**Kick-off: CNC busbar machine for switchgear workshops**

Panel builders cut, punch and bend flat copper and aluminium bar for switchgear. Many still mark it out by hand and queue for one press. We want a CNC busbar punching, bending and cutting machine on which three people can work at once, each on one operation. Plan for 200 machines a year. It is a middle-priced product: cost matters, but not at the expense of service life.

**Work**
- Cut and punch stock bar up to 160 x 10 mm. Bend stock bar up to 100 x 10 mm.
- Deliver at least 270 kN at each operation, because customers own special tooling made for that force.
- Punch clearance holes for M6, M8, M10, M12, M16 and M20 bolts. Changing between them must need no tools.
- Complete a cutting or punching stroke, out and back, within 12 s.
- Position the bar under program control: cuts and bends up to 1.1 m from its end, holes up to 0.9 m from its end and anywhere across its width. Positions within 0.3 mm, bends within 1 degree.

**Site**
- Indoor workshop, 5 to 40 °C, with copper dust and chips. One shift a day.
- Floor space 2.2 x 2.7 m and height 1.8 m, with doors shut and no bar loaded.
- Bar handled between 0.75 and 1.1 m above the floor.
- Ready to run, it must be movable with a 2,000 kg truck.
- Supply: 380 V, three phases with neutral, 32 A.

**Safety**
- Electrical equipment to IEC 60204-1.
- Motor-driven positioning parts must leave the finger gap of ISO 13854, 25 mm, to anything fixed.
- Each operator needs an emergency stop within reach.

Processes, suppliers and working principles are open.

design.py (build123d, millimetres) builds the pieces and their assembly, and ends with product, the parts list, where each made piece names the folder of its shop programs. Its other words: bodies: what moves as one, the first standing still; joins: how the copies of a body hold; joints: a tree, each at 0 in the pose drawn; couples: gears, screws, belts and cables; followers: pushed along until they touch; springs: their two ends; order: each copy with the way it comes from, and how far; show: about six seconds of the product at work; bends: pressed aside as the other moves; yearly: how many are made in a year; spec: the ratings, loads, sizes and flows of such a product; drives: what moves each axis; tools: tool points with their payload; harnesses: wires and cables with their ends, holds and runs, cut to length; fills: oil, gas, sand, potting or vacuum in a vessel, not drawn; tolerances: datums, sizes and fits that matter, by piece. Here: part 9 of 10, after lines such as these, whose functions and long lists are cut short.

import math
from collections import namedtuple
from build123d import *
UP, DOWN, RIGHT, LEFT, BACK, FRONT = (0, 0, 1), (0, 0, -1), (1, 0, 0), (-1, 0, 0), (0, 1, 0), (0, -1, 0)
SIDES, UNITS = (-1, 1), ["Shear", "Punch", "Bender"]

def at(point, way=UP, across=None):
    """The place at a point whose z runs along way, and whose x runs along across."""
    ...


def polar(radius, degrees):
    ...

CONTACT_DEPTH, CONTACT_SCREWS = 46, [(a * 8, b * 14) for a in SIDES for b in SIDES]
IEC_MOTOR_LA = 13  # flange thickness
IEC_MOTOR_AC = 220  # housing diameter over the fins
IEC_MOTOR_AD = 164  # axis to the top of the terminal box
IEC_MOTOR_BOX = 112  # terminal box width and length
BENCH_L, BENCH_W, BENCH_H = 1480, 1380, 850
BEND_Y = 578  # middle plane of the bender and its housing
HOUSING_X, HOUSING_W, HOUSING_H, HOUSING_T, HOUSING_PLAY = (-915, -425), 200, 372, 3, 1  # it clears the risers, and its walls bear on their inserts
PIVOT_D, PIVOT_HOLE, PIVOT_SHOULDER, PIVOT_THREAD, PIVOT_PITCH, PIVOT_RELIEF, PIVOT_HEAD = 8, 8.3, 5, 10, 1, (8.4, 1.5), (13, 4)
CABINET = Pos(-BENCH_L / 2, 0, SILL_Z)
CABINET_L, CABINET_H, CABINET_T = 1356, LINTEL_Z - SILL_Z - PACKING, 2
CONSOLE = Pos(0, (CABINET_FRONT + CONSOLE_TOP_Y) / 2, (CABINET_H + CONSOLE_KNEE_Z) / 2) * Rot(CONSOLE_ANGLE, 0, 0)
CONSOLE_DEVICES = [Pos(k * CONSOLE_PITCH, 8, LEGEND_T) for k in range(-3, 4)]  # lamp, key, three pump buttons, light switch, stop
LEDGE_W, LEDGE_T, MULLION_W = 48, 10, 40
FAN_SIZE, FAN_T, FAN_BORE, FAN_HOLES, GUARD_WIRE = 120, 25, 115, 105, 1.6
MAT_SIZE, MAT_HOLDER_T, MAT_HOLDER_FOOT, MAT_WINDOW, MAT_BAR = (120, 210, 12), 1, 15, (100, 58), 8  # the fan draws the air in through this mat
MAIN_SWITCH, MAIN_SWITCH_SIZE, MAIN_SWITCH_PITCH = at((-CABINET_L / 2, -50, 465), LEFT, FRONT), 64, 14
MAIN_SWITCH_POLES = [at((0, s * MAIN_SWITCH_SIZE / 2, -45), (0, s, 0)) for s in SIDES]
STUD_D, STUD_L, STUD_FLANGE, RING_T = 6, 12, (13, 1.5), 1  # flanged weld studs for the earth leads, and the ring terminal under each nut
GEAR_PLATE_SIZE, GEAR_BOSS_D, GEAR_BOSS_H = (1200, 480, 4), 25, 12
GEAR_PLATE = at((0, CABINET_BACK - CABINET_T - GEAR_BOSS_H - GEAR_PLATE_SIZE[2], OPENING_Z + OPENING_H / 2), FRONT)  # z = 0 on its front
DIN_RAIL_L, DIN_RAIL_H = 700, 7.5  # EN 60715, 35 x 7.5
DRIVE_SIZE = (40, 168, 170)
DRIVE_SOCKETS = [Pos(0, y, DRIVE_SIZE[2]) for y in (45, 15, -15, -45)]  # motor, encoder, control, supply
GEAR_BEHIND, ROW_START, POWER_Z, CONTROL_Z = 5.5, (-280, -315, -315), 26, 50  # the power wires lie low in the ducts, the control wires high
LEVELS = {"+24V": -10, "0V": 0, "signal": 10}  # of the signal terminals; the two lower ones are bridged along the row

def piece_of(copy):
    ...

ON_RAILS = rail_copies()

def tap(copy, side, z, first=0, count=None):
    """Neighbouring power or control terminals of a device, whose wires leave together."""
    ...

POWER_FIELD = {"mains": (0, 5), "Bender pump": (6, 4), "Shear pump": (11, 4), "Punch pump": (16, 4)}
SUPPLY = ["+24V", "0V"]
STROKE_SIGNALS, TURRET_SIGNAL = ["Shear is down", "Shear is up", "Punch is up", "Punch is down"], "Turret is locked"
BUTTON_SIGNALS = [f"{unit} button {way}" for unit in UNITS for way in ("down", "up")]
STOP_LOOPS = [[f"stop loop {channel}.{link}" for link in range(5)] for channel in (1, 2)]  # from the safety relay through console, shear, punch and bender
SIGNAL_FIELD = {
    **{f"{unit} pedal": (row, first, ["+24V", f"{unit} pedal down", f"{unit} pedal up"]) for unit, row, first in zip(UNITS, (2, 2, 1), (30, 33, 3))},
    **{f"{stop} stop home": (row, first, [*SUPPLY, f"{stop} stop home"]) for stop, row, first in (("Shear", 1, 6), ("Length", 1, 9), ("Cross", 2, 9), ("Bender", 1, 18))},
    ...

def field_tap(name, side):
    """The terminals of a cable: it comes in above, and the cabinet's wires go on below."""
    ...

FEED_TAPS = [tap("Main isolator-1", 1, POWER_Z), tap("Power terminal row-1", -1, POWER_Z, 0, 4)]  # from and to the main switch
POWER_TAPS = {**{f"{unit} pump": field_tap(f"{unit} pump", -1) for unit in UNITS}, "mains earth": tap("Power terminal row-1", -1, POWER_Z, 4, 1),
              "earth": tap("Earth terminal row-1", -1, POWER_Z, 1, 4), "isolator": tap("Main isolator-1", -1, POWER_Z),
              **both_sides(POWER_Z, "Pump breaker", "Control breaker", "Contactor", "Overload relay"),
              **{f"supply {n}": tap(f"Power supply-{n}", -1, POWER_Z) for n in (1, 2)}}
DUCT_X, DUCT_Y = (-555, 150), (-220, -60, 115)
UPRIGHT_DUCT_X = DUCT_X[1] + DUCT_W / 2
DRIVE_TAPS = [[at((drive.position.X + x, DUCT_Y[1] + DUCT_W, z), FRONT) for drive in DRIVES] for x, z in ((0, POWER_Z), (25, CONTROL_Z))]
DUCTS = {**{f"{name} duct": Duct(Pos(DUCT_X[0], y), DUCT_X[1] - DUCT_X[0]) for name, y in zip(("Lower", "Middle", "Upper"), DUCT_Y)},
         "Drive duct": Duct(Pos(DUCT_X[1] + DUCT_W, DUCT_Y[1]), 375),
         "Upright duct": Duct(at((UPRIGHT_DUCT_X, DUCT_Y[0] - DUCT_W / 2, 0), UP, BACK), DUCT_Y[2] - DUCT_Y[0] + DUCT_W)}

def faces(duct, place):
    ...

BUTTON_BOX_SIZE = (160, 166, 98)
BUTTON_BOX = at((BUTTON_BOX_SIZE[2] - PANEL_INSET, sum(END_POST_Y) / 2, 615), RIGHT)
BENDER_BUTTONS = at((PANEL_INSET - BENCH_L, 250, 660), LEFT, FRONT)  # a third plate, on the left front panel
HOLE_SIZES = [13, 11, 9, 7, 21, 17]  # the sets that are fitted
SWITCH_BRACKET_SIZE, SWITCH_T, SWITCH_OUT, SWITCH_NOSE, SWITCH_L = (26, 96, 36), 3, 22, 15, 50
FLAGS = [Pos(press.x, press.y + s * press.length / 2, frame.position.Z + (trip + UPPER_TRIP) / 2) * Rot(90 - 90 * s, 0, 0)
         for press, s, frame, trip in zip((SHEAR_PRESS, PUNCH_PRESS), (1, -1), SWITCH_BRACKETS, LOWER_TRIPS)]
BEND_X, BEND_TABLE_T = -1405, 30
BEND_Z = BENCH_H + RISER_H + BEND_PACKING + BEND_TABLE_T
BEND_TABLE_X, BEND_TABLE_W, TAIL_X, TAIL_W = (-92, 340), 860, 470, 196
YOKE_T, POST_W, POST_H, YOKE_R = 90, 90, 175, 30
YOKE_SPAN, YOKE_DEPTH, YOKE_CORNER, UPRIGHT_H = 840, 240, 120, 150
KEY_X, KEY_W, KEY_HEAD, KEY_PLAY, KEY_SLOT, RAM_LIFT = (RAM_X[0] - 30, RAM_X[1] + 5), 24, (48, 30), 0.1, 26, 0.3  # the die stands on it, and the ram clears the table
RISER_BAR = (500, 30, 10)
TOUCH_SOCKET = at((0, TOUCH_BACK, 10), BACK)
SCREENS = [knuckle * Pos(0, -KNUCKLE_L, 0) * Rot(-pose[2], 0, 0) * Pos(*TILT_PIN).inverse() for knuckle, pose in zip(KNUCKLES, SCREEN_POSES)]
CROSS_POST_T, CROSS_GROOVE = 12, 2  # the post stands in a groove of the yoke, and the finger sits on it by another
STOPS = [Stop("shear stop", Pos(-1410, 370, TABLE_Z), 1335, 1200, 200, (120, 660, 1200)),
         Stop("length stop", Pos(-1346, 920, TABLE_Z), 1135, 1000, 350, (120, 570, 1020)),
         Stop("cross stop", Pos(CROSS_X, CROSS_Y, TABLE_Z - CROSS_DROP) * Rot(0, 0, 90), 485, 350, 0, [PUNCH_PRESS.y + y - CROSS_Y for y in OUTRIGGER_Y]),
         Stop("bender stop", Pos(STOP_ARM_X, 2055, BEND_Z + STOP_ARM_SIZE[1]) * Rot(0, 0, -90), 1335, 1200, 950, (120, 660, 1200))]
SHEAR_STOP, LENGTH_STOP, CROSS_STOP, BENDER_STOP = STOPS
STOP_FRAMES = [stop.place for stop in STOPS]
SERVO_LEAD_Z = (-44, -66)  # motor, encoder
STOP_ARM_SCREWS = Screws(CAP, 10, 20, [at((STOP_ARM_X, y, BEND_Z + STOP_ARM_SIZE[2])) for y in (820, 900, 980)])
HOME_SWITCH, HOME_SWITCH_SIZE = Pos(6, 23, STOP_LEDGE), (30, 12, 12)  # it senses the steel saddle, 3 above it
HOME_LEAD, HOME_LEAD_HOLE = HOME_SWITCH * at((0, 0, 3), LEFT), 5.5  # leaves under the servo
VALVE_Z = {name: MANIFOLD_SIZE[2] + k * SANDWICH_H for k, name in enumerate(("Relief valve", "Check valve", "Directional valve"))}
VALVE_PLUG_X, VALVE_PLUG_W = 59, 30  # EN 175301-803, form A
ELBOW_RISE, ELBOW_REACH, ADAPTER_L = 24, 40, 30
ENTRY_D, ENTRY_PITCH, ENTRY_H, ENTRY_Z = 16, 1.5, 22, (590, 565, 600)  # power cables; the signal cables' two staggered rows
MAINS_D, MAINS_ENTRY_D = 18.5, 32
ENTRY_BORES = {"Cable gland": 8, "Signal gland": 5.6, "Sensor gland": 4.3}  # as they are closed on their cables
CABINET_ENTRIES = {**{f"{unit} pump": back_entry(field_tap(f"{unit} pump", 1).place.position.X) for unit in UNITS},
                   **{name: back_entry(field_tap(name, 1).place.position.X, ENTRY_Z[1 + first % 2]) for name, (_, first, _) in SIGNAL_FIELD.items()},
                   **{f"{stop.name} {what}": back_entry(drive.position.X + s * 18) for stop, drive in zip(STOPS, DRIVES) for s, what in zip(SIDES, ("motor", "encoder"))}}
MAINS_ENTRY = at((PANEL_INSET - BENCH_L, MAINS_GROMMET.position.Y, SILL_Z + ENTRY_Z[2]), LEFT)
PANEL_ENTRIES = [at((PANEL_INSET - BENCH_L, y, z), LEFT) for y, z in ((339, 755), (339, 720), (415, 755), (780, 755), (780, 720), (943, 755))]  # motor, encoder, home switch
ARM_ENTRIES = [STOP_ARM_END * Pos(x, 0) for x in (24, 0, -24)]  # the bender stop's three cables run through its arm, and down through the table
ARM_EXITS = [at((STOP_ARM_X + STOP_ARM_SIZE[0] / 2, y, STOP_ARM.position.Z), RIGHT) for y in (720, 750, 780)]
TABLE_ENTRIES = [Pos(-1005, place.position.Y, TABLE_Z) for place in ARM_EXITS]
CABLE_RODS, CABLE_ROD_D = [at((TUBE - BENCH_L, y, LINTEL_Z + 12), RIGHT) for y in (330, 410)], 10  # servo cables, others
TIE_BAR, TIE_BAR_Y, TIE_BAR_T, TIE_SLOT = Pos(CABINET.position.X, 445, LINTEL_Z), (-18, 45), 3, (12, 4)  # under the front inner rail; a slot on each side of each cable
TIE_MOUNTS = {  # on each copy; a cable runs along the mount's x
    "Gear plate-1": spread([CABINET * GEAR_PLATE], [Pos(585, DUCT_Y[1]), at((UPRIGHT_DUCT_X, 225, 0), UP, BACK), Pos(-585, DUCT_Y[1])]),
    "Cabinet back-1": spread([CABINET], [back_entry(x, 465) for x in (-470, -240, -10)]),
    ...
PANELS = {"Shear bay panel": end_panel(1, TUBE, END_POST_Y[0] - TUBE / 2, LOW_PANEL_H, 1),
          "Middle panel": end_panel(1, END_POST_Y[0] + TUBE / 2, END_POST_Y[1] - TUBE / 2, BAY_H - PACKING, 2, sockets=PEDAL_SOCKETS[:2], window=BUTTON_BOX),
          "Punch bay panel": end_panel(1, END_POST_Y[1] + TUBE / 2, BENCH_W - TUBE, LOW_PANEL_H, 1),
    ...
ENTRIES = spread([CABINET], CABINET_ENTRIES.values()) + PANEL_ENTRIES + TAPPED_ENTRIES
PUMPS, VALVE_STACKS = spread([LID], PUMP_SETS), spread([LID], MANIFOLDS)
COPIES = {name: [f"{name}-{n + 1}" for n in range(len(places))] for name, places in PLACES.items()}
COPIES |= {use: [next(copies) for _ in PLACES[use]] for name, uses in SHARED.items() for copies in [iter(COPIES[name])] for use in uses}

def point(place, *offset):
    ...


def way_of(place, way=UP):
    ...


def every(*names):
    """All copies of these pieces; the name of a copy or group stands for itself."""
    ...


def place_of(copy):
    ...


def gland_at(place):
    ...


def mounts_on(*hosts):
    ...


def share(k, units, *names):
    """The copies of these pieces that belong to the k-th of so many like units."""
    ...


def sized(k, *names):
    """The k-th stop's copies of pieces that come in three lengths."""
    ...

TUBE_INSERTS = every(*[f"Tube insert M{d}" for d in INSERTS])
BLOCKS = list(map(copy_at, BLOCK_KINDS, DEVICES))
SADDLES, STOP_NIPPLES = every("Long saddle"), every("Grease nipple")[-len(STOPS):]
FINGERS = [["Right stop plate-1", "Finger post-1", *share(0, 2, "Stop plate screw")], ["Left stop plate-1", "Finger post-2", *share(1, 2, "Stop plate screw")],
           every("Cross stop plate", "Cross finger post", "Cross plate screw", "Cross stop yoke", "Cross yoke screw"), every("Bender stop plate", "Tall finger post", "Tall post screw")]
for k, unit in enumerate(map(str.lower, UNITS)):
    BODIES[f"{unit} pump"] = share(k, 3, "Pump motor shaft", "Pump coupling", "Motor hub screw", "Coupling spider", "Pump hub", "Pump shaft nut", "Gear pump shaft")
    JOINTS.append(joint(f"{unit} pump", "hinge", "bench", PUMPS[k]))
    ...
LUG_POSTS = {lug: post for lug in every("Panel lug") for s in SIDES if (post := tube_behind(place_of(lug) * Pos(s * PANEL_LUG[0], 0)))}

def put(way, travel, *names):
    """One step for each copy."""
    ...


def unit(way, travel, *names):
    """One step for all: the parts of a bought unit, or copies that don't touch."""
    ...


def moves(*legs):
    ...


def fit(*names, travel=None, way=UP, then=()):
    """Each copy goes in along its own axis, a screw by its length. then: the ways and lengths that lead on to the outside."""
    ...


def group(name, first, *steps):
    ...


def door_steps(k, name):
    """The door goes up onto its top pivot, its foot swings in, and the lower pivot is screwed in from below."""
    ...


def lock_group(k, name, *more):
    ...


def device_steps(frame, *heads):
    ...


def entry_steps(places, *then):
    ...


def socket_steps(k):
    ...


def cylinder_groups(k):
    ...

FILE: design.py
def column_steps(k):
    name = UNITS[k]
    return [*fit(*share(k, 2, "Grease plug"), *share(k, 5, "Grease nipple"), travel=10),
            *put(DOWN, 60, f"@{name} cylinder"), *put(UP, 750, f"{name} column"), *put(DOWN, 120, f"{name} bottom plate"), *fit(*share(k, 2, "Cylinder screw")),
            *fit(*share(k, 2, "Holding valve"), *share(k, 5, "Hose adapter"), travel=20), *put(way_of(FLAGS[k], BACK), 20, f"{name} flag"), *fit(*share(k, 2, "Flag screw"))]


def ear_steps(k, *then):
    return [*fit(*share(k, 4, "Ear dowel", "Ear washer"), travel=40, then=then), *fit(*share(k, 4, "Ear screw"), then=then)]


def stop_groups(k):
    mine = lambda *names: share(k, 4, *names)
    bed = group(f"bed {k + 1}", sized(k, "stop profile"), *put(UP, 50, *sized(k, "guide rail")), *fit(*sized(k, "rail screw"), travel=45))
    return bed + [step for name, first, second in (("coupling", "Stop coupling", "Coupling screw"), ("bearing block", "Bearing block", "Home buffer"), ("end plate", "Stop end plate", "End buffer"))
                  for step in group(f"{name} {k + 1}", mine(first), *fit(*mine(second), travel=25))]


def stop_steps(k):
    """The stop is built up where it stands, from its motor's end."""
    stop, mine = STOPS[k], lambda *names: share(k, 4, *names)
    near, far, run = way_of(stop.place, LEFT), way_of(stop.place, RIGHT), stop.room + 100
    inner, outer = mine("Fixed bearing inner ring"), mine("Fixed bearing outer ring")
    return [*put(near, run, f"@bed {k + 1}"), *fit(*sized(k, "stop screw")),
            *put(UP, 40, *mine("Home switch")), *fit(*mine("Home switch screw")),
            *put(near, run, *sized(k, "rail block")[::-1]), *put(UP, 30, SADDLES[k]), *fit(*mine("Saddle screw")), *fit(*mine("Carriage dowel"), travel=30),
            *put(UP, 40, *mine("Stop carriage")), *fit(*mine("Carriage screw")), *fit(STOP_NIPPLES[k], travel=10),
            *unit(near, run, *sized(k, "ball screw", "ball nut")), *fit(*mine("Nut flange screw")), *put(near, run, *sized(k, "stop cover")),
            *put(near, 80, f"@bearing block {k + 1}"), *unit(near, 60, inner[0], outer[0]), *unit(near, 60, inner[1], outer[1]),
            *put(near, 90, *mine("Bearing spacer", "Bearing nut", "Servo bracket"), f"@coupling {k + 1}"), *fit(*mine("Bearing block screw")),
            *unit(near, 40, *mine("Servo motor case", "Servo motor shaft")), *fit(*mine("Servo screw"), travel=90),
            *unit(far, 15, *mine("Free bearing inner ring", "Free bearing outer ring")), *put(far, 20, f"@end plate {k + 1}"), *fit(*mine("End plate screw"))]


def finger_steps(k):
    plate, post, *screws = FINGERS[k]
    side = way_of(STOP_FRAMES[k], BACK if STOPS[k] is LENGTH_STOP else FRONT)
    if STOPS[k] is CROSS_STOP:
        return [*group("cross finger", [plate], *put(DOWN, 10, "Cross stop tongue"), *fit("Tongue screw")),
                *put(UP, 60, post), {"put": ["@cross finger"], "path": moves((UP, CROSS_GROOVE + 1), (side, 180))}, *fit("Cross plate screw", travel=75)]
    return [*put(side, 60, post), *put(side, 180, plate), *fit(*screws)]


def pump_group(k):
    """The pump hangs in its bell; the motor is lowered onto it, and the jaws mesh."""
    mine = lambda *names: share(k, 3, *names)
    return [*group(f"pump set {k + 1}", mine("Bell housing"), *unit(DOWN, 40, *mine("Gear pump body", "Gear pump shaft")), *fit(*mine("Pump screw")),
                   *put(UP, 110, *mine("Pump hub", "Pump shaft nut", "Coupling spider")), *fit(*mine("Suction elbow", "Suction strainer"), travel=15)),
            *group(f"pump motor {k + 1}", mine("Pump motor case", "Pump motor cowl", "Pump motor shaft"), *put(DOWN, 50, *mine("Pump coupling")), *fit(*mine("Motor hub screw"), travel=20))]


def valve_group(k):
    return group(f"valve stack {k + 1}", share(k, 3, "Manifold"), *fit(*share(k, 3, "Pressure gauge"), *share(k + 1, 4, "Hose elbow"), every("Return tee", "Return elbow")[k], travel=14))


def screen_groups(k):
    mine, screen = lambda *names: share(k, 3, *names), SCREENS[k]
    ahead, behind, under = (way_of(screen, way) for way in (FRONT, BACK, DOWN))
    return [*group(f"screen lid {k + 1}", mine("Screen lid"), *unit(behind, 20, *mine("Screen lug"))),
            *group(f"screen {k + 1}", mine("Screen box"), *put(ahead, 20, *mine("Screen front")), *put(under, 20, *mine("Screen floor", "Screen handle", "Screen grommet")),
                   *fit(*mine("Handle screw"), then=[(behind, 100)]), *unit(ahead, 50, *mine("Touch panel", "Touch panel glass")),
                   *fit(*mine("Touch panel clip"), travel=5, then=[(behind, 120)]), *put(behind, 30, f"@screen lid {k + 1}"), *fit(*mine("Screen lid screw")),
                   *unit(behind, 40, *mine("Tilt washer")), *put(behind, 50, *mine("Knuckle")), *fit(*mine("Tilt bolt")), *fit(*mine("Tilt nut"), travel=15))]


def arm_steps(k):
    mine = lambda *names: share(k, 3, *names)
    return [*put(DOWN, 40, mine("Swing washer")[0], *mine("Screen arm")), *fit(*mine("Swing bolt")), *put(DOWN, 30, mine("Swing washer")[1], *mine("Swing nut")),
            *put(UP, 60, mine("Turn washer")[0], f"@screen {k + 1}"), *fit(*mine("Turn bolt")), *put(DOWN, 20, mine("Turn washer")[1], *mine("Turn nut"))]


PANEL_ROWS = [panel for panel in PANELS.values() for _ in range(panel.rows)]
REAR_LUGS = [lug for lug, post in LUG_POSTS.items() if post == "Rear post-1"]
PUSH_HEADS = list(zip(every("Push button collar"), every("Push button cap")))
STOP_HEADS = list(zip(every("Emergency stop collar"), every("Emergency stop button")))
ORDER = [
    # the bench is welded
    {"put": ["Front sill-1"]}, *put(RIGHT, 30, "Leg-1"), *put(LEFT, 30, "Leg-3"), *put(BACK, 30, "Right sill", "Left sill", "Tank bearer", "Rear sill", "Leg-2", "Leg-4"),
    *unit(DOWN, 20, *share(0, 2, "Leg plate")), *unit(UP, 20, *share(1, 2, "Leg plate")),
    *put(UP, 150, "Shear post", "Punch post", "Left post", "Shear under rail", "Punch under rail", "Front top rail", "Rear top rail", "Shear top rail", "Turret rail",
         "Punch top rail", "Left front rail", "Left rear rail", "Inner rail", "Cable rod", "Front riser", "Rear riser"),
    *unit(LEFT, RISER_BAR[0] + 20, "Riser bar"), *unit(LEFT, 20, "Riser cap"), *put(RIGHT, 30, "Shear pad", "Punch pad"), *unit(BACK, BENCH_W, "Tank hook"),
    *fit(*[lug for lug in LUG_POSTS if lug not in REAR_LUGS], travel=30),
    *[step for insert in TUBE_INSERTS for step in fit(insert, travel=20, then=[(BACK if place_of(insert).position.Y > BEND_Y else FRONT, BENCH_W / 2)])],
    *fit("Tie bar", travel=50, way=DOWN, then=[(FRONT, BENCH_W)]), *fit(*mounts_on("Inner rail-1", "Inner rail-2", "Shear post-1"), travel=50, then=[(FRONT, BENCH_W)]),
    *fit(*mounts_on("Punch post-1"), travel=20, then=[(RIGHT, 100)]), *fit("Earth stud-6", "Earth nut-6", travel=30, then=[(UP, BENCH_H)]),
    # power unit
    *[step for k in range(3) for step in (*pump_group(k), *valve_group(k))],
    *group("tank lid", ["Tank lid"], *fit("Motor bolt"), *unit(UP, 50, "Bell gasket", "Manifold gasket", "Filter gasket"), *put(UP, 300, *[f"@pump {part} {k + 1}" for part in ("set", "motor") for k in range(3)]),
           *[step for k in range(6) for step in fit(*share(k, 6, "Motor nut"), travel=18, then=[(BACK if k % 2 else FRONT, 350)])],
           *put(UP, 110, "Return filter", "Filler breather"), *unit(UP, 400, "Lifting eye"), *fit("Filter screw"),
           *put(LEFT, 40, "Filter fitting", "Filter pipe", "@valve stack 2", "Return pipe-1", "@valve stack 1", "Return pipe-2", "@valve stack 3"), *fit("Manifold screw"),
           *[step for k, valve in enumerate(VALVE_Z) for step in (*unit(UP, 30, *share(k, 3, "Valve seal")), *unit(UP, 30, valve))],
           *fit("Valve screw"), *fit(*every("Hose adapter")[4:], travel=25)),
    *group("power unit", ["Tank trough"], *put(LEFT, 20, "Tank end-1"), *put(RIGHT, 20, "Tank end-2"), *unit(DOWN, 20, "Tank foot"), *put(UP, 250, "Tank baffle", "Tank rim"),
           *fit("Drain boss", "Earth stud-5", "Clean-out ring", "Clean-out gasket", "Clean-out cover", "Earth nut-5", travel=30), *fit("Clean-out screw"),
           *put(BACK, 30, "Drain plug", "Sight glass"), *fit("Sight glass nut", travel=22), *put(UP, 300, "Tank gasket", "@tank lid"), *fit("Tank lid screw")),
    *put(BACK, 750, "@power unit"), *fit("Tank foot screw", then=[(BACK, 200)]),
    *group("rear post", ["Rear post"], *unit(BACK, 60, "Post lug", *REAR_LUGS), *put(RIGHT, 30, "Door keeper")),
    *put(BACK, 80, "@rear post"), *unit(BACK, 80, *share(2, 3, "Packing shim")), *fit("Rear post screw", then=[(FRONT, 40), (LEFT, 150), (BACK, 150)]),
    # panels and cabinet
    *[step for k in range(2) for step in group(f"button box side {k + 1}", share(k, 2, "Button box side"), *fit(*share(k, 2, "Button box nut"), travel=100))],
    *group("button box", ["Button box"], *put(BACK, 30, "@button box side 1"), *put(FRONT, 30, "@button box side 2"), *put(RIGHT, 20, *every("Button plate")[:2]), *fit(*every("Button plate screw")[:8]),
           *device_steps(BUTTON_BOX, *PUSH_HEADS[3:7], *STOP_HEADS[1:3]), *unit(LEFT, 110, *BLOCKS[7:13]), *put(DOWN, 15, "Button box grommet")),
    *group("button station", ["Middle panel"], *put(RIGHT, 20, "@button box"), *fit("Button box screw"), *socket_steps(0), *socket_steps(1),
           *fit(*mounts_on("Middle panel-1"), travel=40)),
    *group("socket panel", ["Left front panel"], *socket_steps(2), *entry_steps(PANEL_ENTRIES[:3]), *fit("Mains gland", "Mains gland nut", *mounts_on("Left front panel-1"), travel=40),
           *put(LEFT, 20, "Button plate-3"), *fit(*share(2, 3, "Button plate screw")), *device_steps(BENDER_BUTTONS, *PUSH_HEADS[7:], STOP_HEADS[3]), *unit(RIGHT, 40, *BLOCKS[13:])),
    *group("left rear panel", ["Left rear panel"], *entry_steps(PANEL_ENTRIES[3:])),
    *put(RIGHT, 60, "Shear bay panel", "Punch bay panel", "@button station"), *put(LEFT, 60, "@socket panel", "Left middle panel", "@left rear panel"), *put(BACK, 60, "Rear panel"), *fit("Service panel screw"),
    *unit(RIGHT, 60, *share(1, 3, "Packing shim")),
    *[step for k, panel in enumerate(PANEL_ROWS) for step in fit(*share(k, len(PANEL_ROWS), "Panel screw"), then=[(way_of(panel.place, BACK), 60), (UP, BENCH_H)])],
    *lock_group(1, "Oil door"), *put(BACK, 80, "@oil door", *share(2, 3, "Door washer")), *fit("Pivot screw", travel=16, then=[(FRONT, BENCH_W)]),
    *group("gear plate", ["Gear plate"], *unit(FRONT, 20, "Mounting rail"), *fit("Mounting rail screw"),
           *put(RIGHT, DIN_RAIL_L, *ON_RAILS), *put(FRONT, 120, *DUCTS), *fit("Duct screw", travel=120),
           *unit(FRONT, 20, "Servo drive", *mounts_on("Gear plate-1")), *fit("Drive screw")),
    *group("inlet wall", ["Cabinet left end"], *put(RIGHT, 20, "Mat holder")),
    *group("cabinet", ["Cabinet back"], *unit(FRONT, 20, "Gear plate boss"), *put(FRONT, 300, "Cabinet front"), *put(BACK, 20, "Door ledge"), *put(LEFT, 30, "@inlet wall"),
           *put(RIGHT, 20, "Cabinet right end"), *unit(LEFT, 30, "Fan frame", "Fan rotor"), *put(RIGHT, 20, "Fan guard"), *fit("Fan screw"), *fit("Fan nut", travel=6),
           *entry_steps(ENTRIES[:len(CABINET_ENTRIES)], (FRONT, 60), (DOWN, 120), (FRONT, 220)),
           *fit(*mounts_on("Cabinet front-1", "Cabinet right end-1"), travel=150, then=[(FRONT, 250)]), *fit(*mounts_on("Cabinet back-1"), travel=20),
           *fit(*share(0, 3, "Earth stud", "Earth nut"), travel=50, then=[(FRONT, 150)]),
           *fit("Filter mat", travel=MAT_SIZE[0] + 1, way=RIGHT, then=[(RIGHT, 160), (FRONT, 300)]), *put(way_of(CONSOLE), 20, "Console plate"), *fit("Console screw"),
           *device_steps(CONSOLE, ["Power lamp collar", "Power lamp lens"], ["Key switch collar", "Key switch key"],
                         ["Light switch collar", "Light switch knob"], *PUSH_HEADS[:3], STOP_HEADS[0]),
           *fit(*BLOCKS[:7], travel=14, way=DOWN, then=[(DOWN, 110), (FRONT, 160)]),
           *fit(*every("Door pivot")[1::2], travel=LEDGE_T + PIVOT_SHOULDER + 1, then=[(BACK, 60), (DOWN, 50), (FRONT, 120)])),
    *put(FRONT, 200, "@cabinet"), *unit(FRONT, 100, *share(0, 3, "Packing shim")),
    *fit("Cabinet floor screw", "Earth screw", travel=50, then=[(FRONT, 220)]), *unit(LEFT, 20, "Main switch plate", "Main switch knob"),
    *fit("Cabinet roof screw", travel=200, then=[(FRONT, 220)]), *fit("Mains grommet", travel=80, then=[(DOWN, 200), (FRONT, 300)]), *fit("Main switch", travel=50, way=DOWN, then=[(FRONT, 150)]),
    *fit("Main switch screw"), *put(FRONT, 300, "@gear plate"), *[step for k in range(2) for step in unit(FRONT, 100, *share(k, 2, "Door switch", "Door switch plunger"))],
    *fit("Door switch screw", then=[(FRONT, 80)]), *fit("Gear plate screw"),
    # tables and their stops
    *put(UP, 120, "Shear table", "Punch table", "Middle strip"), *fit("Shear table screw", "Punch table screw", "Strip screw"), *entry_steps(TABLE_ENTRIES),
    *[step for k in range(4) for step in stop_groups(k)],
    *stop_steps(0), *finger_steps(0), *stop_steps(1), *finger_steps(1), *fit(*mounts_on("Punch table-1"), travel=120),
    # shear
    *cylinder_groups(0),
    *group("shear beam", ["Shear beam"], *put(DOWN, 30, "Upper blade"), *put(RIGHT, 60, "Blade holder"), *fit("Blade washer", travel=10),
           *fit("Holder screw", "Blade end screw", "Blade screw"), *fit("Adjusting washer", "Adjusting nut", travel=10), *fit("Adjusting screw")),
    *group("shear unit", ["Shear block"], *fit(*every("Guide bush")[::2], travel=45), *fit(*every("Guide bush")[1::2], travel=45, way=DOWN), *put(UP, 50, "Blade shim", "Lower blade"),
           *fit("Lower blade screw", travel=80), *put(UP, 60, "Cushion"), *column_steps(0), *put(UP, 160, "@shear beam"), *fit(*share(0, 2, "Column washer", "Column nut"), travel=55)),
    *put(RIGHT, 200, "@shear unit"),
    # punch
    *cylinder_groups(1),
    *[step for k, size in enumerate(HOLE_SIZES) for step in group(f"punch set {k + 1}", [f"Punch {size} mm"], *put(UP, 190, *share(k, 6, "Guide sleeve", "Stripper spring", "Punch cap")),
                                                                  *fit(*share(k, 6, "Punch cap screw")))],
    *group("turret unit", ["Turret"], *fit("Grease nipple-5", travel=60), *put(UP, 150, *[f"Die {size} mm" for size in HOLE_SIZES]), *fit("Die screw"),
           *unit(UP, 30, "Lift spring"), *put(UP, 200, *[f"@punch set {k + 1}" for k in range(6)])),
    *group("punch unit", ["Punch block"], *unit(DOWN, 45, *every("Punch guide bush")[::2]), *unit(UP, 45, "Punch guide bush-2", "Turret post"),
           *unit(DOWN, 90, "Detent body", "Detent ball"), *put(DOWN, 20, *mounts_on("Punch block-1")),
           *unit(RIGHT, 20, "Outrigger"), *fit("Outrigger screw", travel=60), *stop_steps(2), *put(UP, 30, "Cross stop yoke"), *fit("Cross yoke screw"),
           *put(UP, 20, "Front table", "Block plate"), *fit("Front table screw", "Block plate screw"),
           *column_steps(1), *put(UP, 400, "Thrust shim"), *unit(UP, 400, "Thrust bearing washer", "Thrust bearing balls"), *put(UP, 400, "@turret unit", "Punch beam"), *fit(*share(1, 2, "Column washer", "Column nut"), travel=55)),
    *put(RIGHT, 250, "@punch unit"), *ear_steps(0), *ear_steps(1), *ear_steps(2, (FRONT, 130), (RIGHT, 400)), *ear_steps(3, (BACK, 130)),
    *group("index", ["Index bracket"], *unit(DOWN, 50, "Index plunger body", "Index plunger pin")), {"put": ["@index"], "path": moves((DOWN, 15), (FRONT, 150))},
    *fit("Index bracket screw", travel=160, then=[(RIGHT, 400)]),
    *finger_steps(2),
    *put(UP, 30, "Hold-down bridge"), *fit("Bridge screw"), *put(UP, 50, "Hold-down screw"),
    *unit(RIGHT, 20, "Switch bracket"), *fit("Switch bracket screw"), *unit(RIGHT, 30, "Switch nut"), *fit("Stroke switch", travel=28, way=DOWN),
    # bender
    *cylinder_groups(2),
    *group("ram", ["Ram block"], *put(DOWN, 20, "Ram key"), *fit("Key screw"), *fit("Grease nipple-6", travel=10), *put(RIGHT, 20, "Transducer arm"), *fit("Transducer arm screw")),
    *group("transducer", ["Transducer plate"], *unit(UP, 20, "Transducer body", "Transducer rod"), *fit("Transducer screw")),
    *group("bender unit", ["Bender frame"], *put(UP, 250, "Bending table"), *fit("Bender frame screw"), {"put": ["@ram"], "path": moves((RIGHT, TAIL_X + 5 - KEY_X[0]), (UP, 250))},
           {**put(UP, 220, "@Bender cylinder")[0], "aside": {copy: [-40, 0, 0] for copy in every("Ram block", "Ram key", "Key screw", "Grease nipple-6", "Transducer arm", "Transducer arm screw")}},
           *fit("Cylinder dowel", "Upright screw", travel=115),
           *fit(*every("Hose elbow")[:2], *mounts_on("Bender frame-1"), travel=14)),
    *unit(UP, 20, "Riser packing"), *put(UP, 400, "@bender unit"), *fit("Bending table screw"), *fit("Ram screw", travel=150), *put(UP, 30, "@transducer"),
    *fit("Transducer plate screw", "Transducer rod screw"), *put(RIGHT, 20, "Tool seat"), *fit("Seat screw", travel=45),
    *group("stop arm", ["Stop arm"], *put(FRONT, 20, "Stop arm cap"), *put(BACK, 20, "Stop arm gland plate"), *entry_steps(ARM_ENTRIES + ARM_EXITS)),
    *put(UP, 20, "@stop arm"), *fit("Stop arm screw", travel=65), *stop_steps(3), *finger_steps(3), *put(UP, 180, "Bending nose", "Vee die", "Die keeper"), *fit("Die keeper screw"),
    # housing and screens
    *group("housing", ["Bender housing"], *put(BACK, 20, "Housing back"), *put(RIGHT, 20, "Housing end"), *put(LEFT, 20, "Housing front"),
           *unit(DOWN, HOUSING_H, "Lamp backing", "Wall backing"), *put(BACK, 20, "Rating plate"), *fit("Rating plate screw"),
           *fit("Housing grommet", "Warning lamp", "Warning lamp nut", travel=18), *fit(*mounts_on("Bender housing-1", "Housing end-1"), travel=20, then=[(DOWN, HOUSING_H)]),
           *unit(UP, 20, "Work lamp base", "Work lamp neck", "Work lamp head"), *fit("Lamp screw"), *fit("Wall bracket", travel=20, way=RIGHT), *fit("Wall bracket screw")),
    *put(UP, 400, "@housing"), *fit("Housing screw"),
    *[step for k in range(3) for step in (*screen_groups(k), *arm_steps(k))],
    # the cabinet and the bench are closed
    *put(FRONT, 200, *[f"{name} cover" for name in DUCTS]), *[{"put": [seal], "path": moves((way, 15), (FRONT, 80))} for seal, way in zip(every("Ledge seal"), (RIGHT, LEFT) * 2)],
    *put(FRONT, 80, "Mullion"), *fit("Mullion screw", travel=20, then=[(RIGHT, 50), (FRONT, 80)]), *put(FRONT, 80, "Mullion seal"),
    *group("left door", ["Left door"], *put(BACK, 20, "Door lip", "Earth stud-3", "Earth nut-3", "Hinge seal-1")), *door_steps(0, "@left door"),
    *lock_group(0, "Right door", "Earth stud-4", "Earth nut-4", "Hinge seal-2"), *door_steps(1, "@right door"), *unit(DOWN, 20, "Pivot patch"),
    *put(DOWN, 20, "Floor sheet"), *fit("Floor sheet screw"),
]


# ---------------------------------------------------------------- hoses and wiring
# Oil, for each station: strainer, pump, hose, manifold, relief valve, 4/3 valve, pilot-operated check valve, two hoses to the cylinder. One return pipe leads through the filter.
# Shear and punch have a counterbalance valve in the rod end's port, which holds the frame up if the hose bursts or is undone.
# 380 V three-phase, 28 A, by the mains cable through main switch and main isolator: each pump motor (8.8 A) through its breaker, contactor and overload relay, by its pump cable.
# 220 V, 10 A, from the first control breaker through the fourth contactor: the four servo drives, each to its motor by a motor and an encoder cable; from the second: the fan and both power supplies.
# 24 V, 6 A, from the first power supply through four fuses of 1.6 A: controller, lamps, screens (their cables carry RS-485 too), buttons, pedals, stroke and home switches and the transducer.
# The controller strokes the punch only while the sensor of the index pin says that the turret is locked.
# 24 V, 6 A, from the second, through the safety relay and the extension module's outputs: six valve solenoids, and three contactor coils behind their overload contacts.
# The key switch feeds the safety relay. The four stop buttons lie in both its loops; it cuts valves and pumps, drops the drives' contactor, and takes away their pulse and enable signals.
# The cabinet opens only by key. Either door's switch then also trips the main isolator by its shunt release. Bench, cabinet, its doors, tank, motors and drives are earthed.
FREE_LENGTHS = {  # from each end or hold to the next
    "Shear pump hose": [260], "Punch pump hose": [260], "Bender pump hose": [260], "Shear work hose": [1640], "Shear return hose": [1385], "Punch work hose": [1385],
    "Punch return hose": [945], "Bender work hose": [1860], "Bender return hose": [1850], "Mains cable": [167, 69, 240], "Power loom": [115, 160],
    "Control loom": [130, 120, 120, 120, 120, 120, 150, 145, 145, 85, 145, 160, 175], "Shear coil link": [60], "Punch coil link": [60], "Bender coil link": [60],
    "Left door earth lead": [235], "Right door earth lead": [235], "Tank earth lead": [155], "Shear pump cable": [690, 330, 125], "Punch pump cable": [955, 330, 125],
    "Bender pump cable": [450, 330, 125], "Shear work valve cable": [755, 330, 155], "Shear return valve cable": [775, 340, 125], "Punch work valve cable": [780, 330, 155],
    "Punch return valve cable": [1045, 340, 125], "Bender work valve cable": [960, 340, 125], "Bender return valve cable": [755, 330, 155],
    "Shear stop motor cable": [175, 170, 365, 355, 275, 295], "Shear stop encoder cable": [220, 195, 365, 355, 295, 325],
    "Length stop motor cable": [270, 620, 355, 355, 290, 295], "Length stop encoder cable": [310, 605, 355, 355, 325, 325], "Cross stop motor cable": [485, 585, 360, 295],
    "Cross stop encoder cable": [475, 585, 360, 325], "Bender stop motor cable": [130, 1440, 168, 820, 215, 285, 295],
    "Bender stop encoder cable": [160, 1378, 168, 790, 215, 320, 330], "Shear stop home cable": [260, 225, 355, 340, 120],
    "Length stop home cable": [140, 185, 375, 370, 280, 330, 150], "Cross stop home cable": [245, 190, 350, 620, 330, 150],
    "Bender stop home cable": [165, 1340, 168, 510, 340, 120], "Shear pedal cable": [290, 315, 345, 425, 340, 120], "Punch pedal cable": [290, 365, 430, 340, 330, 150],
    "Bender pedal cable": [360, 370, 410, 330, 150], "Shear screen cable": [97, 525, 910, 340, 120], "Punch screen cable": [97, 465, 895, 330, 150],
    "Bender screen cable": [97, 540, 205, 945, 330, 150], "Warning lamp cable": [125, 260, 335, 640, 340, 125], "Transducer cable": [340, 638, 330, 150],
    "Work lamp cable": [280, 665, 340, 125], "Stroke switch leads": [110, 85, 205, 225, 550, 440, 340, 120], "Index pin cable": [240, 505, 580, 330, 150],
    "Button box cable": [75, 75, 100, 70, 49, 85, 380, 565, 340, 120], "Bender buttons cable": [90, 70, 90, 215, 240, 240, 295, 120],
}
PLATE, PLATE_IS_IN = CABINET * GEAR_PLATE, COPIES["Gear plate screw"][0]
EARTH = "green-yellow"
LINES, PHASES = {"L1": "brown", "L2": "black", "L3": "grey", "N": "blue"}, {"U": "brown", "V": "black", "W": "grey"}
ENCODER = {"5V": "red", "GND": "black", "D+": "blue", "D-": "violet", "BAT+": "brown", "BAT-": "white"}


def end(copy, by, place, **more):
    """The end of a line, at a place on a copy; it leaves along that place's z."""
    frame = place_of(copy) * place
    return {"on": copy, "by": by, "at": point(frame), "out": way_of(frame), "row": way_of(frame, RIGHT), **more}


def terminals(tap, **more):
    return end(tap.copy, "ferrule", ON_RAILS[tap.copy][1].inverse() * tap.place, pitch=tap.pitch, **more)


def field_end(name, side=1):
    """A cable's terminals; in a signal row its supply goes to the bridged levels, and its signals stand side by side."""
    tap = field_tap(name, side)
    if name in POWER_FIELD:
        return terminals(tap)
    nets = SIGNAL_FIELD[name][2]
    signals = [net for net in nets if net not in SUPPLY]
    step = tap.pitch * (2 if len(signals) == 2 else 1)
    spots = [(0, 0, LEVELS[net]) if net in SUPPLY else ((signals.index(net) - (len(signals) - 1) / 2) * step, 0, LEVELS["signal"]) for net in nets]
    return terminals(tap, pins={str(n): point(PLATE * Pos(tap.place.position), *spot) for n, spot in enumerate(spots, 1)})

def field_pins(net):
    """The signal terminals that carry a net."""
    return [f"{name}.{nets.index(net) + 1}" for name, (_, _, nets) in SIGNAL_FIELD.items() if net in nets]


def contacts(n):
    """The two pairs of terminals under a device of the console or the button box."""
    copy, z = BLOCKS[n], -CONTACT_DEPTH
    return end(copy, "ferrule", at((0, 0, z), DOWN), pins={str(k): point(place_of(copy), *spot, z) for k, spot in enumerate(CONTACT_SCREWS, 1)})


def ring(copy, z, way):
    """A ring terminal on an earth stud or screw; way: how its wire leaves."""
    return {"on": copy, "by": "ring M6", "at": point(place_of(copy), 0, 0, z), "out": list(way), "row": way_of(place_of(copy))}


def gripped(copy, z=0):
    return {"by": copy, "at": point(place_of(copy), 0, 0, z), "along": way_of(place_of(copy))}


def gland(place):
    return gripped(gland_at(place), ENTRY_H / 3)


def tied(x, degrees=270, k=1):
    """A tie on a rod; the cable lies on this side of it."""
    return {"tie": f"Cable rod-{k + 1}", "at": point(CABLE_RODS[k], *polar(CABLE_ROD_D / 2 + 4, degrees), x - CABLE_RODS[k].position.X), "along": list(RIGHT)}


def mounted(host, n=0, lift=9):
    place = TIE_MOUNTS[host][n]
    return {"tie": mounts_on(host)[n], "at": point(place, 0, 0, lift), "along": way_of(place, RIGHT)}


def in_housing(*mount):
    """These cables are tied before the housing is lowered over the bender."""
    return {**mounted(*mount), "after": COPIES["Lamp screw"][0]}


def way_in(name):
    """A cable is tied under the bar, in line with its gland."""
    entry, (_, y, z) = CABINET * CABINET_ENTRIES[name], TIE_BAR.position
    x, z = entry.position.X, z - TIE_BAR_T - 4
    return [(x, y + 45, z - 18), {"tie": "Tie bar-1", "at": [x, y, z], "along": list(FRONT)}, (x, CABLE_RODS[0].position.Y, z - 15), gland(entry)]


def under_bender(name):
    """From the back, a cable passes under the bender's frame."""
    x = (CABINET * CABINET_ENTRIES[name]).position.X
    return [(x, BEND_Y + s * YOKE_T / 2, BEND_Z - BEND_TABLE_T - YOKE_DEPTH - 21) for s in (1, -1)]


def through_arm(n):
    """One of the bender stop's cables, from the far end of its arm into the bench; the middle one lies on the heads of the arm's screws."""
    x, _, z = ARM_ENTRIES[n].position
    return [gland(ARM_ENTRIES[n]), *[(x, place.position.Y, z + 5) for place in STOP_ARM_SCREWS.places[::-1]], gland(ARM_EXITS[n]), gland(TABLE_ENTRIES[n])]


def cable(kind, d, cores, amps, first="a", last="b"):
    """cores: net and colour of each."""
    return {"kind": kind, "d": d, "from": first, "to": last, "cores": [[net, str(k), str(k), colour, amps * (net != "PE")] for k, (net, colour) in enumerate(cores.items(), 1)]}


def named(prefix, cores):
    return {f"{prefix} {net}": colour for net, colour in cores.items()}


def coloured(nets):
    """The usual colours of a sensor's cable."""
    others = iter(("black", "white", "green", "yellow"))
    return {net: {"+24V": "brown", "0V": "blue"}.get(net) or next(others) for net in nets}


def chain(net, size, amps, *pins):
    """One net, looped from pin to pin."""
    return [[net, a, b, size, amps] for a, b in zip(pins, pins[1:])]


def harness(name, after, ends, holds, runs, **contents):
    """runs: ends, holds and points in turn, each with its words. A dressed run is cut to its way."""
    lengths = iter(FREE_LENGTHS.get(name, []))
    via = lambda run, dressed: [item for leg in run[:-1] for item in ((leg, 0 if dressed else next(lengths, 0)) if isinstance(leg, str) else (list(leg),))] + [run[-1]]
    return {"name": name, "after": after, "ends": ends, "holds": holds, "runs": [{"via": via(run, "dressed" in words), **words} for run, words in runs], **contents}


def routed(route):
    """The legs and the holds of a route of holds and points."""
    legs = [f"hold {n}" if isinstance(leg, dict) else leg for n, leg in enumerate(route, 1)]
    return legs, {key: leg for key, leg in zip(legs, route) if isinstance(leg, dict)}


def line(name, after, first, route, last, what):
    """One cable or hose."""
    legs, holds = routed(route)
    return harness(name, after, {"a": first, "b": last}, holds, [(["a", *legs, "b"], {})], cables=[what])


def hose(name, first, last, after, *points):
    mouths = {"Hose adapter": Pos(0, 0, ADAPTER_L), "Hose elbow": at((ELBOW_REACH, 0, ELBOW_RISE), RIGHT)}
    a, b = (end(copy, "fitting", mouths[piece_of(copy)]) for copy in (first, last))
    return line(f"{name} hose", after, a, points, b, {"kind": "black hydraulic hose DN8, 350 bar", "colour": "black", "d": 15, "from": "a", "to": "b"})


def past_motor(k, side, z):
    """From a valve stack, hoses and cables pass forward beside its motor."""
    x, y, _ = PUMPS[k].position
    return x + side * (IEC_MOTOR_AC / 2 + 12), y, z


def mains_cable():
    x, y, z = point(MAINS_ENTRY, 0, 0, 115)
    return line("Mains cable", PLATE_IS_IN, {"by": "open", "at": [x, y, z - 100], "out": list(UP)}, [gripped("Mains gland-1", ENTRY_H / 3), gripped("Mains grommet-1")],
                field_end("mains"), cable("5x10 cable", MAINS_D, {**named("mains", LINES), "PE": EARTH}, 28))


def pump_cable(k):
    entry = at((IEC_MOTOR_BOX / 2 + 6, (IEC_MOTOR_AD + IEC_MOTOR_AC / 2) / 2 - 4, -0.19 * IEC_MOTOR_AC - IEC_MOTOR_LA - 0.62 * IEC_MOTOR_BOX), RIGHT)
    name = f"{UNITS[k]} pump"
    return line(f"{name} cable", PLATE_IS_IN, end(f"Pump motor case-{k + 1}", "lead", entry), [*under_bender(name), *way_in(name)],
                field_end(name), cable("4x1.5 cable", 8, {**named(name, PHASES), "PE": EARTH}, 8.8))


def servo_cables(k, way, after, *routes):
    """The motor's cable and the encoder's; way: how they leave the motor's outlets."""
    name, outlet = STOPS[k].name.capitalize(), (-18, 34.5) if way == LEFT else (-9, 39)
    kinds = [("motor", "pluggable 5.08 4", cable("4x0.75 screened cable", 7, {**named(name, PHASES), "PE": EARTH}, 1.6)),
             ("encoder", "D-sub 9", cable("6x0.25 screened cable", 6.5, named(name, ENCODER), 0.2))]
    return [line(f"{name} {what} cable", after, end(f"Servo motor case-{k + 1}", "lead", at((*outlet, SERVO_LEAD_Z[n]), way)),
                 [*routes[n], gland(CABINET * CABINET_ENTRIES[f"{STOPS[k].name} {what}"])],
                 end(f"Servo drive-{k + 1}", plug, DRIVE_SOCKETS[n], exit=list(UP), fitted_in_place=True, keyed="each comes through the gland over its own drive"), kind)
            for n, (what, plug, kind) in enumerate(kinds)]


def signal_cable(name, after, first, route, kind, d, amps):
    return line(f"{name} cable", after, first, [*route, *way_in(name)], field_end(name), cable(kind, d, coloured(SIGNAL_FIELD[name][2]), amps))


def screen_cable(k, loop, *inside):
    plug = end(f"Touch panel-{k + 1}", "pluggable 5.08 4", TOUCH_SOCKET, exit=way_of(SCREENS[k], DOWN), fitted_in_place=True)
    return signal_cable(f"{UNITS[k]} screen", COPIES["Turn nut"][k], plug, [gripped(f"Screen grommet-{k + 1}"), loop, gripped(f"Housing grommet-{k + 1}"), *inside],
                        "4x0.5 screened twisted-pair cable", 6.5, 0.3)


def valve_cable(k, side, way):
    plug = end(f"Directional valve-{k + 1}", "lead", at((-side * VALVE_PLUG_X, VALVE_PLUG_W / 2, 68), BACK))
    name = f"{UNITS[k]} {way} valve"
    round_motor = [(-565, 735, 645)] * (name == "Punch return valve")
    return signal_cable(name, PLATE_IS_IN, plug, [past_motor(k, side, 645), *round_motor, *under_bender(name)], "2x0.75 cable", 5.6, 1.25)


def home_cable(k, *route):
    lead = end(f"Home switch-{k + 1}", "lead", HOME_SWITCH.inverse() * HOME_LEAD)
    passage = [point(STOP_FRAMES[k] * HOME_LEAD, 0, 0, z) for z in (20, 45)]
    return signal_cable(f"{STOPS[k].name.capitalize()} home", "Housing screw-1", lead, [*map(tuple, passage), *route], "3x0.25 cable", ENTRY_BORES["Sensor gland"], 0.1)


def pedal_cable(k, *route):
    return signal_cable(f"{UNITS[k]} pedal", PLATE_IS_IN, end(f"Pedal socket-{k + 1}", "solder", at((0, 0, -12), DOWN), pitch=4), route, "3x0.5 cable", 5, 0.1)


def switch_leads():
    legs, holds = routed([(30, 640, 595), tuple(point(BUTTON_BOX, -9, -9, -BUTTON_BOX_SIZE[2])), (-150, 590, 660), mounted("Inner rail-1", 2, 10), *way_in("Stroke switch")])
    ends = {name: end(f"Stroke switch-{n + 1}", "lead", at((0, 0, -SWITCH_L), DOWN)) for n, name in enumerate(STROKE_SIGNALS)}
    leads = [cable("3x0.14 cable", 2.9, coloured([*SUPPLY, name]), 0.1, name) for name in STROKE_SIGNALS]
    row, pins = field_tap("Stroke switch", 1), {}
    for n, lead in enumerate(leads):
        for core, z in zip(lead["cores"], LEVELS.values()):
            core[2] = str(len(pins) + 1)
            pins[core[2]] = point(PLATE * Pos(row.place.position), (n - 1.5) * row.pitch, 0, z)
    return harness("Stroke switch leads", "Stroke switch-4", {**ends, "b": terminals(row, pins=pins)}, {"box": gripped("Button box grommet-1"), **holds},
                   [*[([name, "box"], {}) for name in ends], (["box", *legs, "b"], {"cover": "ties"})], cables=leads)


def button_cable(field, units, after, kind, d, strip, *route):
    """The stop, down and up buttons of these stations, which are wired before their box or panel goes on; both stop loops pass through each stop button.
    strip: where the cable's jacket ends."""
    legs, holds = routed(route)
    nets = SIGNAL_FIELD[field][2]
    pin = lambda net: f"strip.{nets.index(net) + 1}"
    core = f"{kind.split('x')[1]} mm2 black"
    stops, signals = [f"{UNITS[k]} stop button" for k in units], [BUTTON_SIGNALS[2 * k + n] for k in units for n in range(2)]
    wires = [*chain("+24V", core, 0.1, pin("+24V"), *[f"{net}.1" for net in signals]), *[[net, pin(net), f"{net}.2", core, 0.1] for net in signals]]
    for n, loop in zip((1, 3), STOP_LOOPS):
        links = loop[units[0] + 1:units[-1] + 3]
        pins = [pin(links[0]), *[f"{stop}.{pole}" for stop in stops for pole in (n, n + 1)], pin(links[-1])]
        wires += [[net, a, b, core, 0.1] for net, a, b in zip(links, pins[::2], pins[1::2])]
    ends = {key: {**contacts(len(CONSOLE_DEVICES) + 3 * k + n), "after": after} for k, stop in zip(units, stops) for n, key in enumerate([stop, *BUTTON_SIGNALS[2 * k:2 * k + 2]])}
    return harness(f"{field} cable", PLATE_IS_IN, {**ends, "strip": {"by": "strip", "at": point(strip), "along": way_of(strip)}, field: field_end(field)}, holds,
                   [*[([key, "strip"], {}) for key in ends], (["strip", *legs, field], {})], wires=wires,
                   cables=[cable(f"{kind} cable", d, dict.fromkeys(nets, "black"), 0.1, field, "strip")])


def earth_lead(name, after, first, last, *points):
    """first, last: a stud, and the way the lead leaves it."""
    ends = {key: ring(stud, STUD_FLANGE[1], way) for key, (stud, way) in zip("ab", (first, last))}
    return harness(f"{name} earth lead", after, ends, {}, [(["a", *points, "b"], {})], wires=[["PE", "a.1", "b.1", f"4 mm2 {EARTH} flex"]])


def door_lead(k):
    floor, door = f"Earth stud-{k + 1}", f"Earth stud-{k + 3}"
    return earth_lead(("Left door", "Right door")[k], f"Door pivot-{2 * k + 1}", (floor, FRONT), (door, DOWN), point(place_of(floor), -SIDES[k] * 35, -50, 70))


# ---------------------------------------------------------------- the cabinet's looms
THIN, THICK = "0.5 mm2 blue 600 V", "0.75 mm2 blue 600 V"  # they share their ducts with the mains, and are insulated for it (IEC 60204-1)
NODE_PITCH, NODE_OFF = 75, 30  # stubs that lie so near each other join the trunk together, so far past the last


def loom(name, z, ends, taps, branches, holds, more, **contents):
    """A trunk at the height z in each duct, and a stub from it to each tap.
    branches: for a duct, the x at which further runs leave it, and their legs from the far end on; more: the runs beyond these."""
    on_plate = lambda x, y: point(PLATE, x, y, z)
    holds, runs = {**holds, "cross": {"at": on_plate(UPRIGHT_DUCT_X, DUCT_Y[1]), "along": list(RIGHT)}}, []
    for duct in list(DUCTS)[:-1]:
        y = DUCTS[duct].place.position.Y
        stubs = [(spot.X, [key, on_plate(spot.X, y)]) for key, tap in taps.items() for spot in [tap.place.position] if faces(DUCTS[duct], tap.place)]
        if len(stubs) == 1 and duct not in branches:  # a lone wire needs no trunk
            runs.append(([*stubs[0][1], on_plate(UPRIGHT_DUCT_X, y), "cross"], {"dressed": True, "in": "Upright duct-1"}))
            continue
        groups = []
        for stub in sorted(stubs + branches.get(duct, []), key=lambda stub: -abs(stub[0] - UPRIGHT_DUCT_X)):
            if groups and (len(groups) == len(groups[0]) == 1 or abs(stub[0] - groups[-1][0][0]) < NODE_PITCH):
                groups[-1].append(stub)
            else:
                groups.append([stub])
        nodes = [f"{duct} {n + 1}" for n in range(len(groups))]
        for node, group, onward in zip(nodes, groups, [*nodes[1:], "cross"]):
            x = group[-1][0] + math.copysign(NODE_OFF, UPRIGHT_DUCT_X - group[-1][0])
            holds[node] = {"at": on_plate(x, y), "along": list(RIGHT)}
            runs += [([*legs, node], {"dressed": True}) for _, legs in group]
            if onward == "cross":
                longer = duct if abs(UPRIGHT_DUCT_X - x) > abs(y - DUCT_Y[1]) else "Upright duct"
                runs.append(([node, *[on_plate(UPRIGHT_DUCT_X, y)] * (y != DUCT_Y[1]), onward], {"dressed": True, "in": f"{longer}-1"}))
            else:
                runs.append(([node, onward], {"dressed": True}))
    return harness(name, PLATE_IS_IN, {**{key: terminals(tap) for key, tap in taps.items()}, **ends}, holds, runs + more, **contents)


def drive_branches(n):
    """From the supply (0) or control (1) plug of each drive, down its front into the duct."""
    return [(x, [f"drive {k + 1}", point(PLATE, x, 0, DRIVE_SIZE[2] + 10 + 25 * n), point(PLATE, x, 0, z), point(PLATE, x, DUCT_Y[1], z)])
            for k, place in enumerate(DRIVE_TAPS[n]) for x, _, z in [place.position]]


def feed(k, name, word, *route):
    """The four lines between the main switch and the left end of a duct; they lie apart from the loom."""
    x, y = FEED_TAPS[k].place.position.X, DUCT_Y[k + 1]
    ends = {"a": end("Main switch-1", "ferrule", MAIN_SWITCH_POLES[k], pitch=MAIN_SWITCH_PITCH), "b": terminals(FEED_TAPS[k])}
    legs, holds = routed([leg if isinstance(leg, dict) else point(PLATE, *leg) for leg in (*route, (x, y, POWER_Z))])
    return harness(name, PLATE_IS_IN, ends, holds, [(["a", *legs, "b"], {"dressed": True})],
                   wires=[[f"{word} {net}", f"a.{n}", f"b.{n}", f"10 mm2 {colour}", 28] for n, (net, colour) in enumerate(LINES.items(), 1)])


def power_loom():
    drives, wires = [f"drive {k + 1}" for k in range(4)], []
    for n, (net, colour) in enumerate(LINES.items(), 1):
        fed = [f"Control breaker-{k} foot.2" for k in (1, 2)] if net == "N" else [f"Pump breaker-{k} foot.{n}" for k in (3, 2, 1)]
        wires += chain(net, f"6 mm2 {colour}", 4, f"isolator.{n}", f"Control breaker-{n} foot.1") * (n < 3)
        wires += chain(net, f"10 mm2 {colour}", 6 if net == "N" else 28, f"isolator.{n}", fed[0]) + chain(net, f"6 mm2 {colour}", 6 if net == "N" else 20, *fed)
    for k, unit in enumerate(UNITS, 1):
        links = {"fused ": (f"Pump breaker-{k} top", f"Contactor-{k} top"), "switched ": (f"Contactor-{k} foot", f"Overload relay-{k} foot"), "": (f"Overload relay-{k} top", f"{unit} pump")}
        wires += [[f"{word}{unit} pump {phase}", f"{a}.{n}", f"{b}.{n}", "2.5 mm2 black", 8.8] for word, (a, b) in links.items() for n, phase in enumerate(PHASES, 1)]
    for n, (net, colour) in enumerate((("L", "black"), ("N", "blue")), 1):
        wires += chain(f"fused drives {net}", f"1.5 mm2 {colour}", 4, f"Control breaker-1 top.{n}", f"Contactor-4 top.{2 * n - 1}")
        wires += chain(f"drives {net}", f"1.5 mm2 {colour}", 4, f"Contactor-4 foot.{2 * n - 1}", *[f"{key}.{n}" for key in drives])
        wires += chain(f"supplies {net}", f"1.5 mm2 {colour}", 1.5, *[f"{key}.{n}" for key in ("fan", "Control breaker-2 top", "supply 2", "supply 1")])
    wires += [*chain("PE", f"10 mm2 {EARTH}", 0, "mains earth.1", "earth.1"), *chain("PE", f"10 mm2 {EARTH}", 0, "earth.2", "frame.1"),
              *chain("PE", f"1.5 mm2 {EARTH}", 0, *[f"{key}.3" for key in ("earth", *drives)]), *chain("PE", f"1.5 mm2 {EARTH}", 0, "earth.4", "fan.3")]
    ends = {**{key: end(f"Servo drive-{k}", "pluggable 5.08 3", DRIVE_SOCKETS[3], exit=list(DOWN), keyed="they are wired alike") for k, key in enumerate(drives, 1)},
            "fan": end("Fan frame-1", "lead", at((0, (1 - FAN_SIZE) / 2, -CABINET_T - FAN_T / 2), FRONT)), "frame": ring(COPIES["Earth screw"][0], -RING_T, BACK)}
    branches = {"Lower duct": [(DUCT_X[0], ["frame", point(PLATE, DUCT_X[0] - 20, DUCT_Y[0], POWER_Z)])], "Drive duct": [*drive_branches(0), (GEAR_PLATE_SIZE[0] / 2, ["fan tie"])]}
    holds = {"wall tie": mounted("Cabinet right end-1"), "fan tie": mounted("Gear plate-1")}
    return loom("Power loom", POWER_Z, ends, POWER_TAPS, branches, holds, [(["fan", *holds], {"cover": "sleeve"})], wires=wires)


def coil_link(k):
    """From the overload relay's contact to the coil of its contactor."""
    a, b = (terminals(tap(f"{name}-{k + 1}", 1, CONTROL_Z)) for name in ("Overload relay", "Contactor"))
    return harness(f"{UNITS[k]} coil link", PLATE_IS_IN, {"a": a, "b": b}, {}, [(["a", "b"], {})], wires=chain(f"{UNITS[k]} pump coil", THIN, 0.25, "a.1", "b.1"))
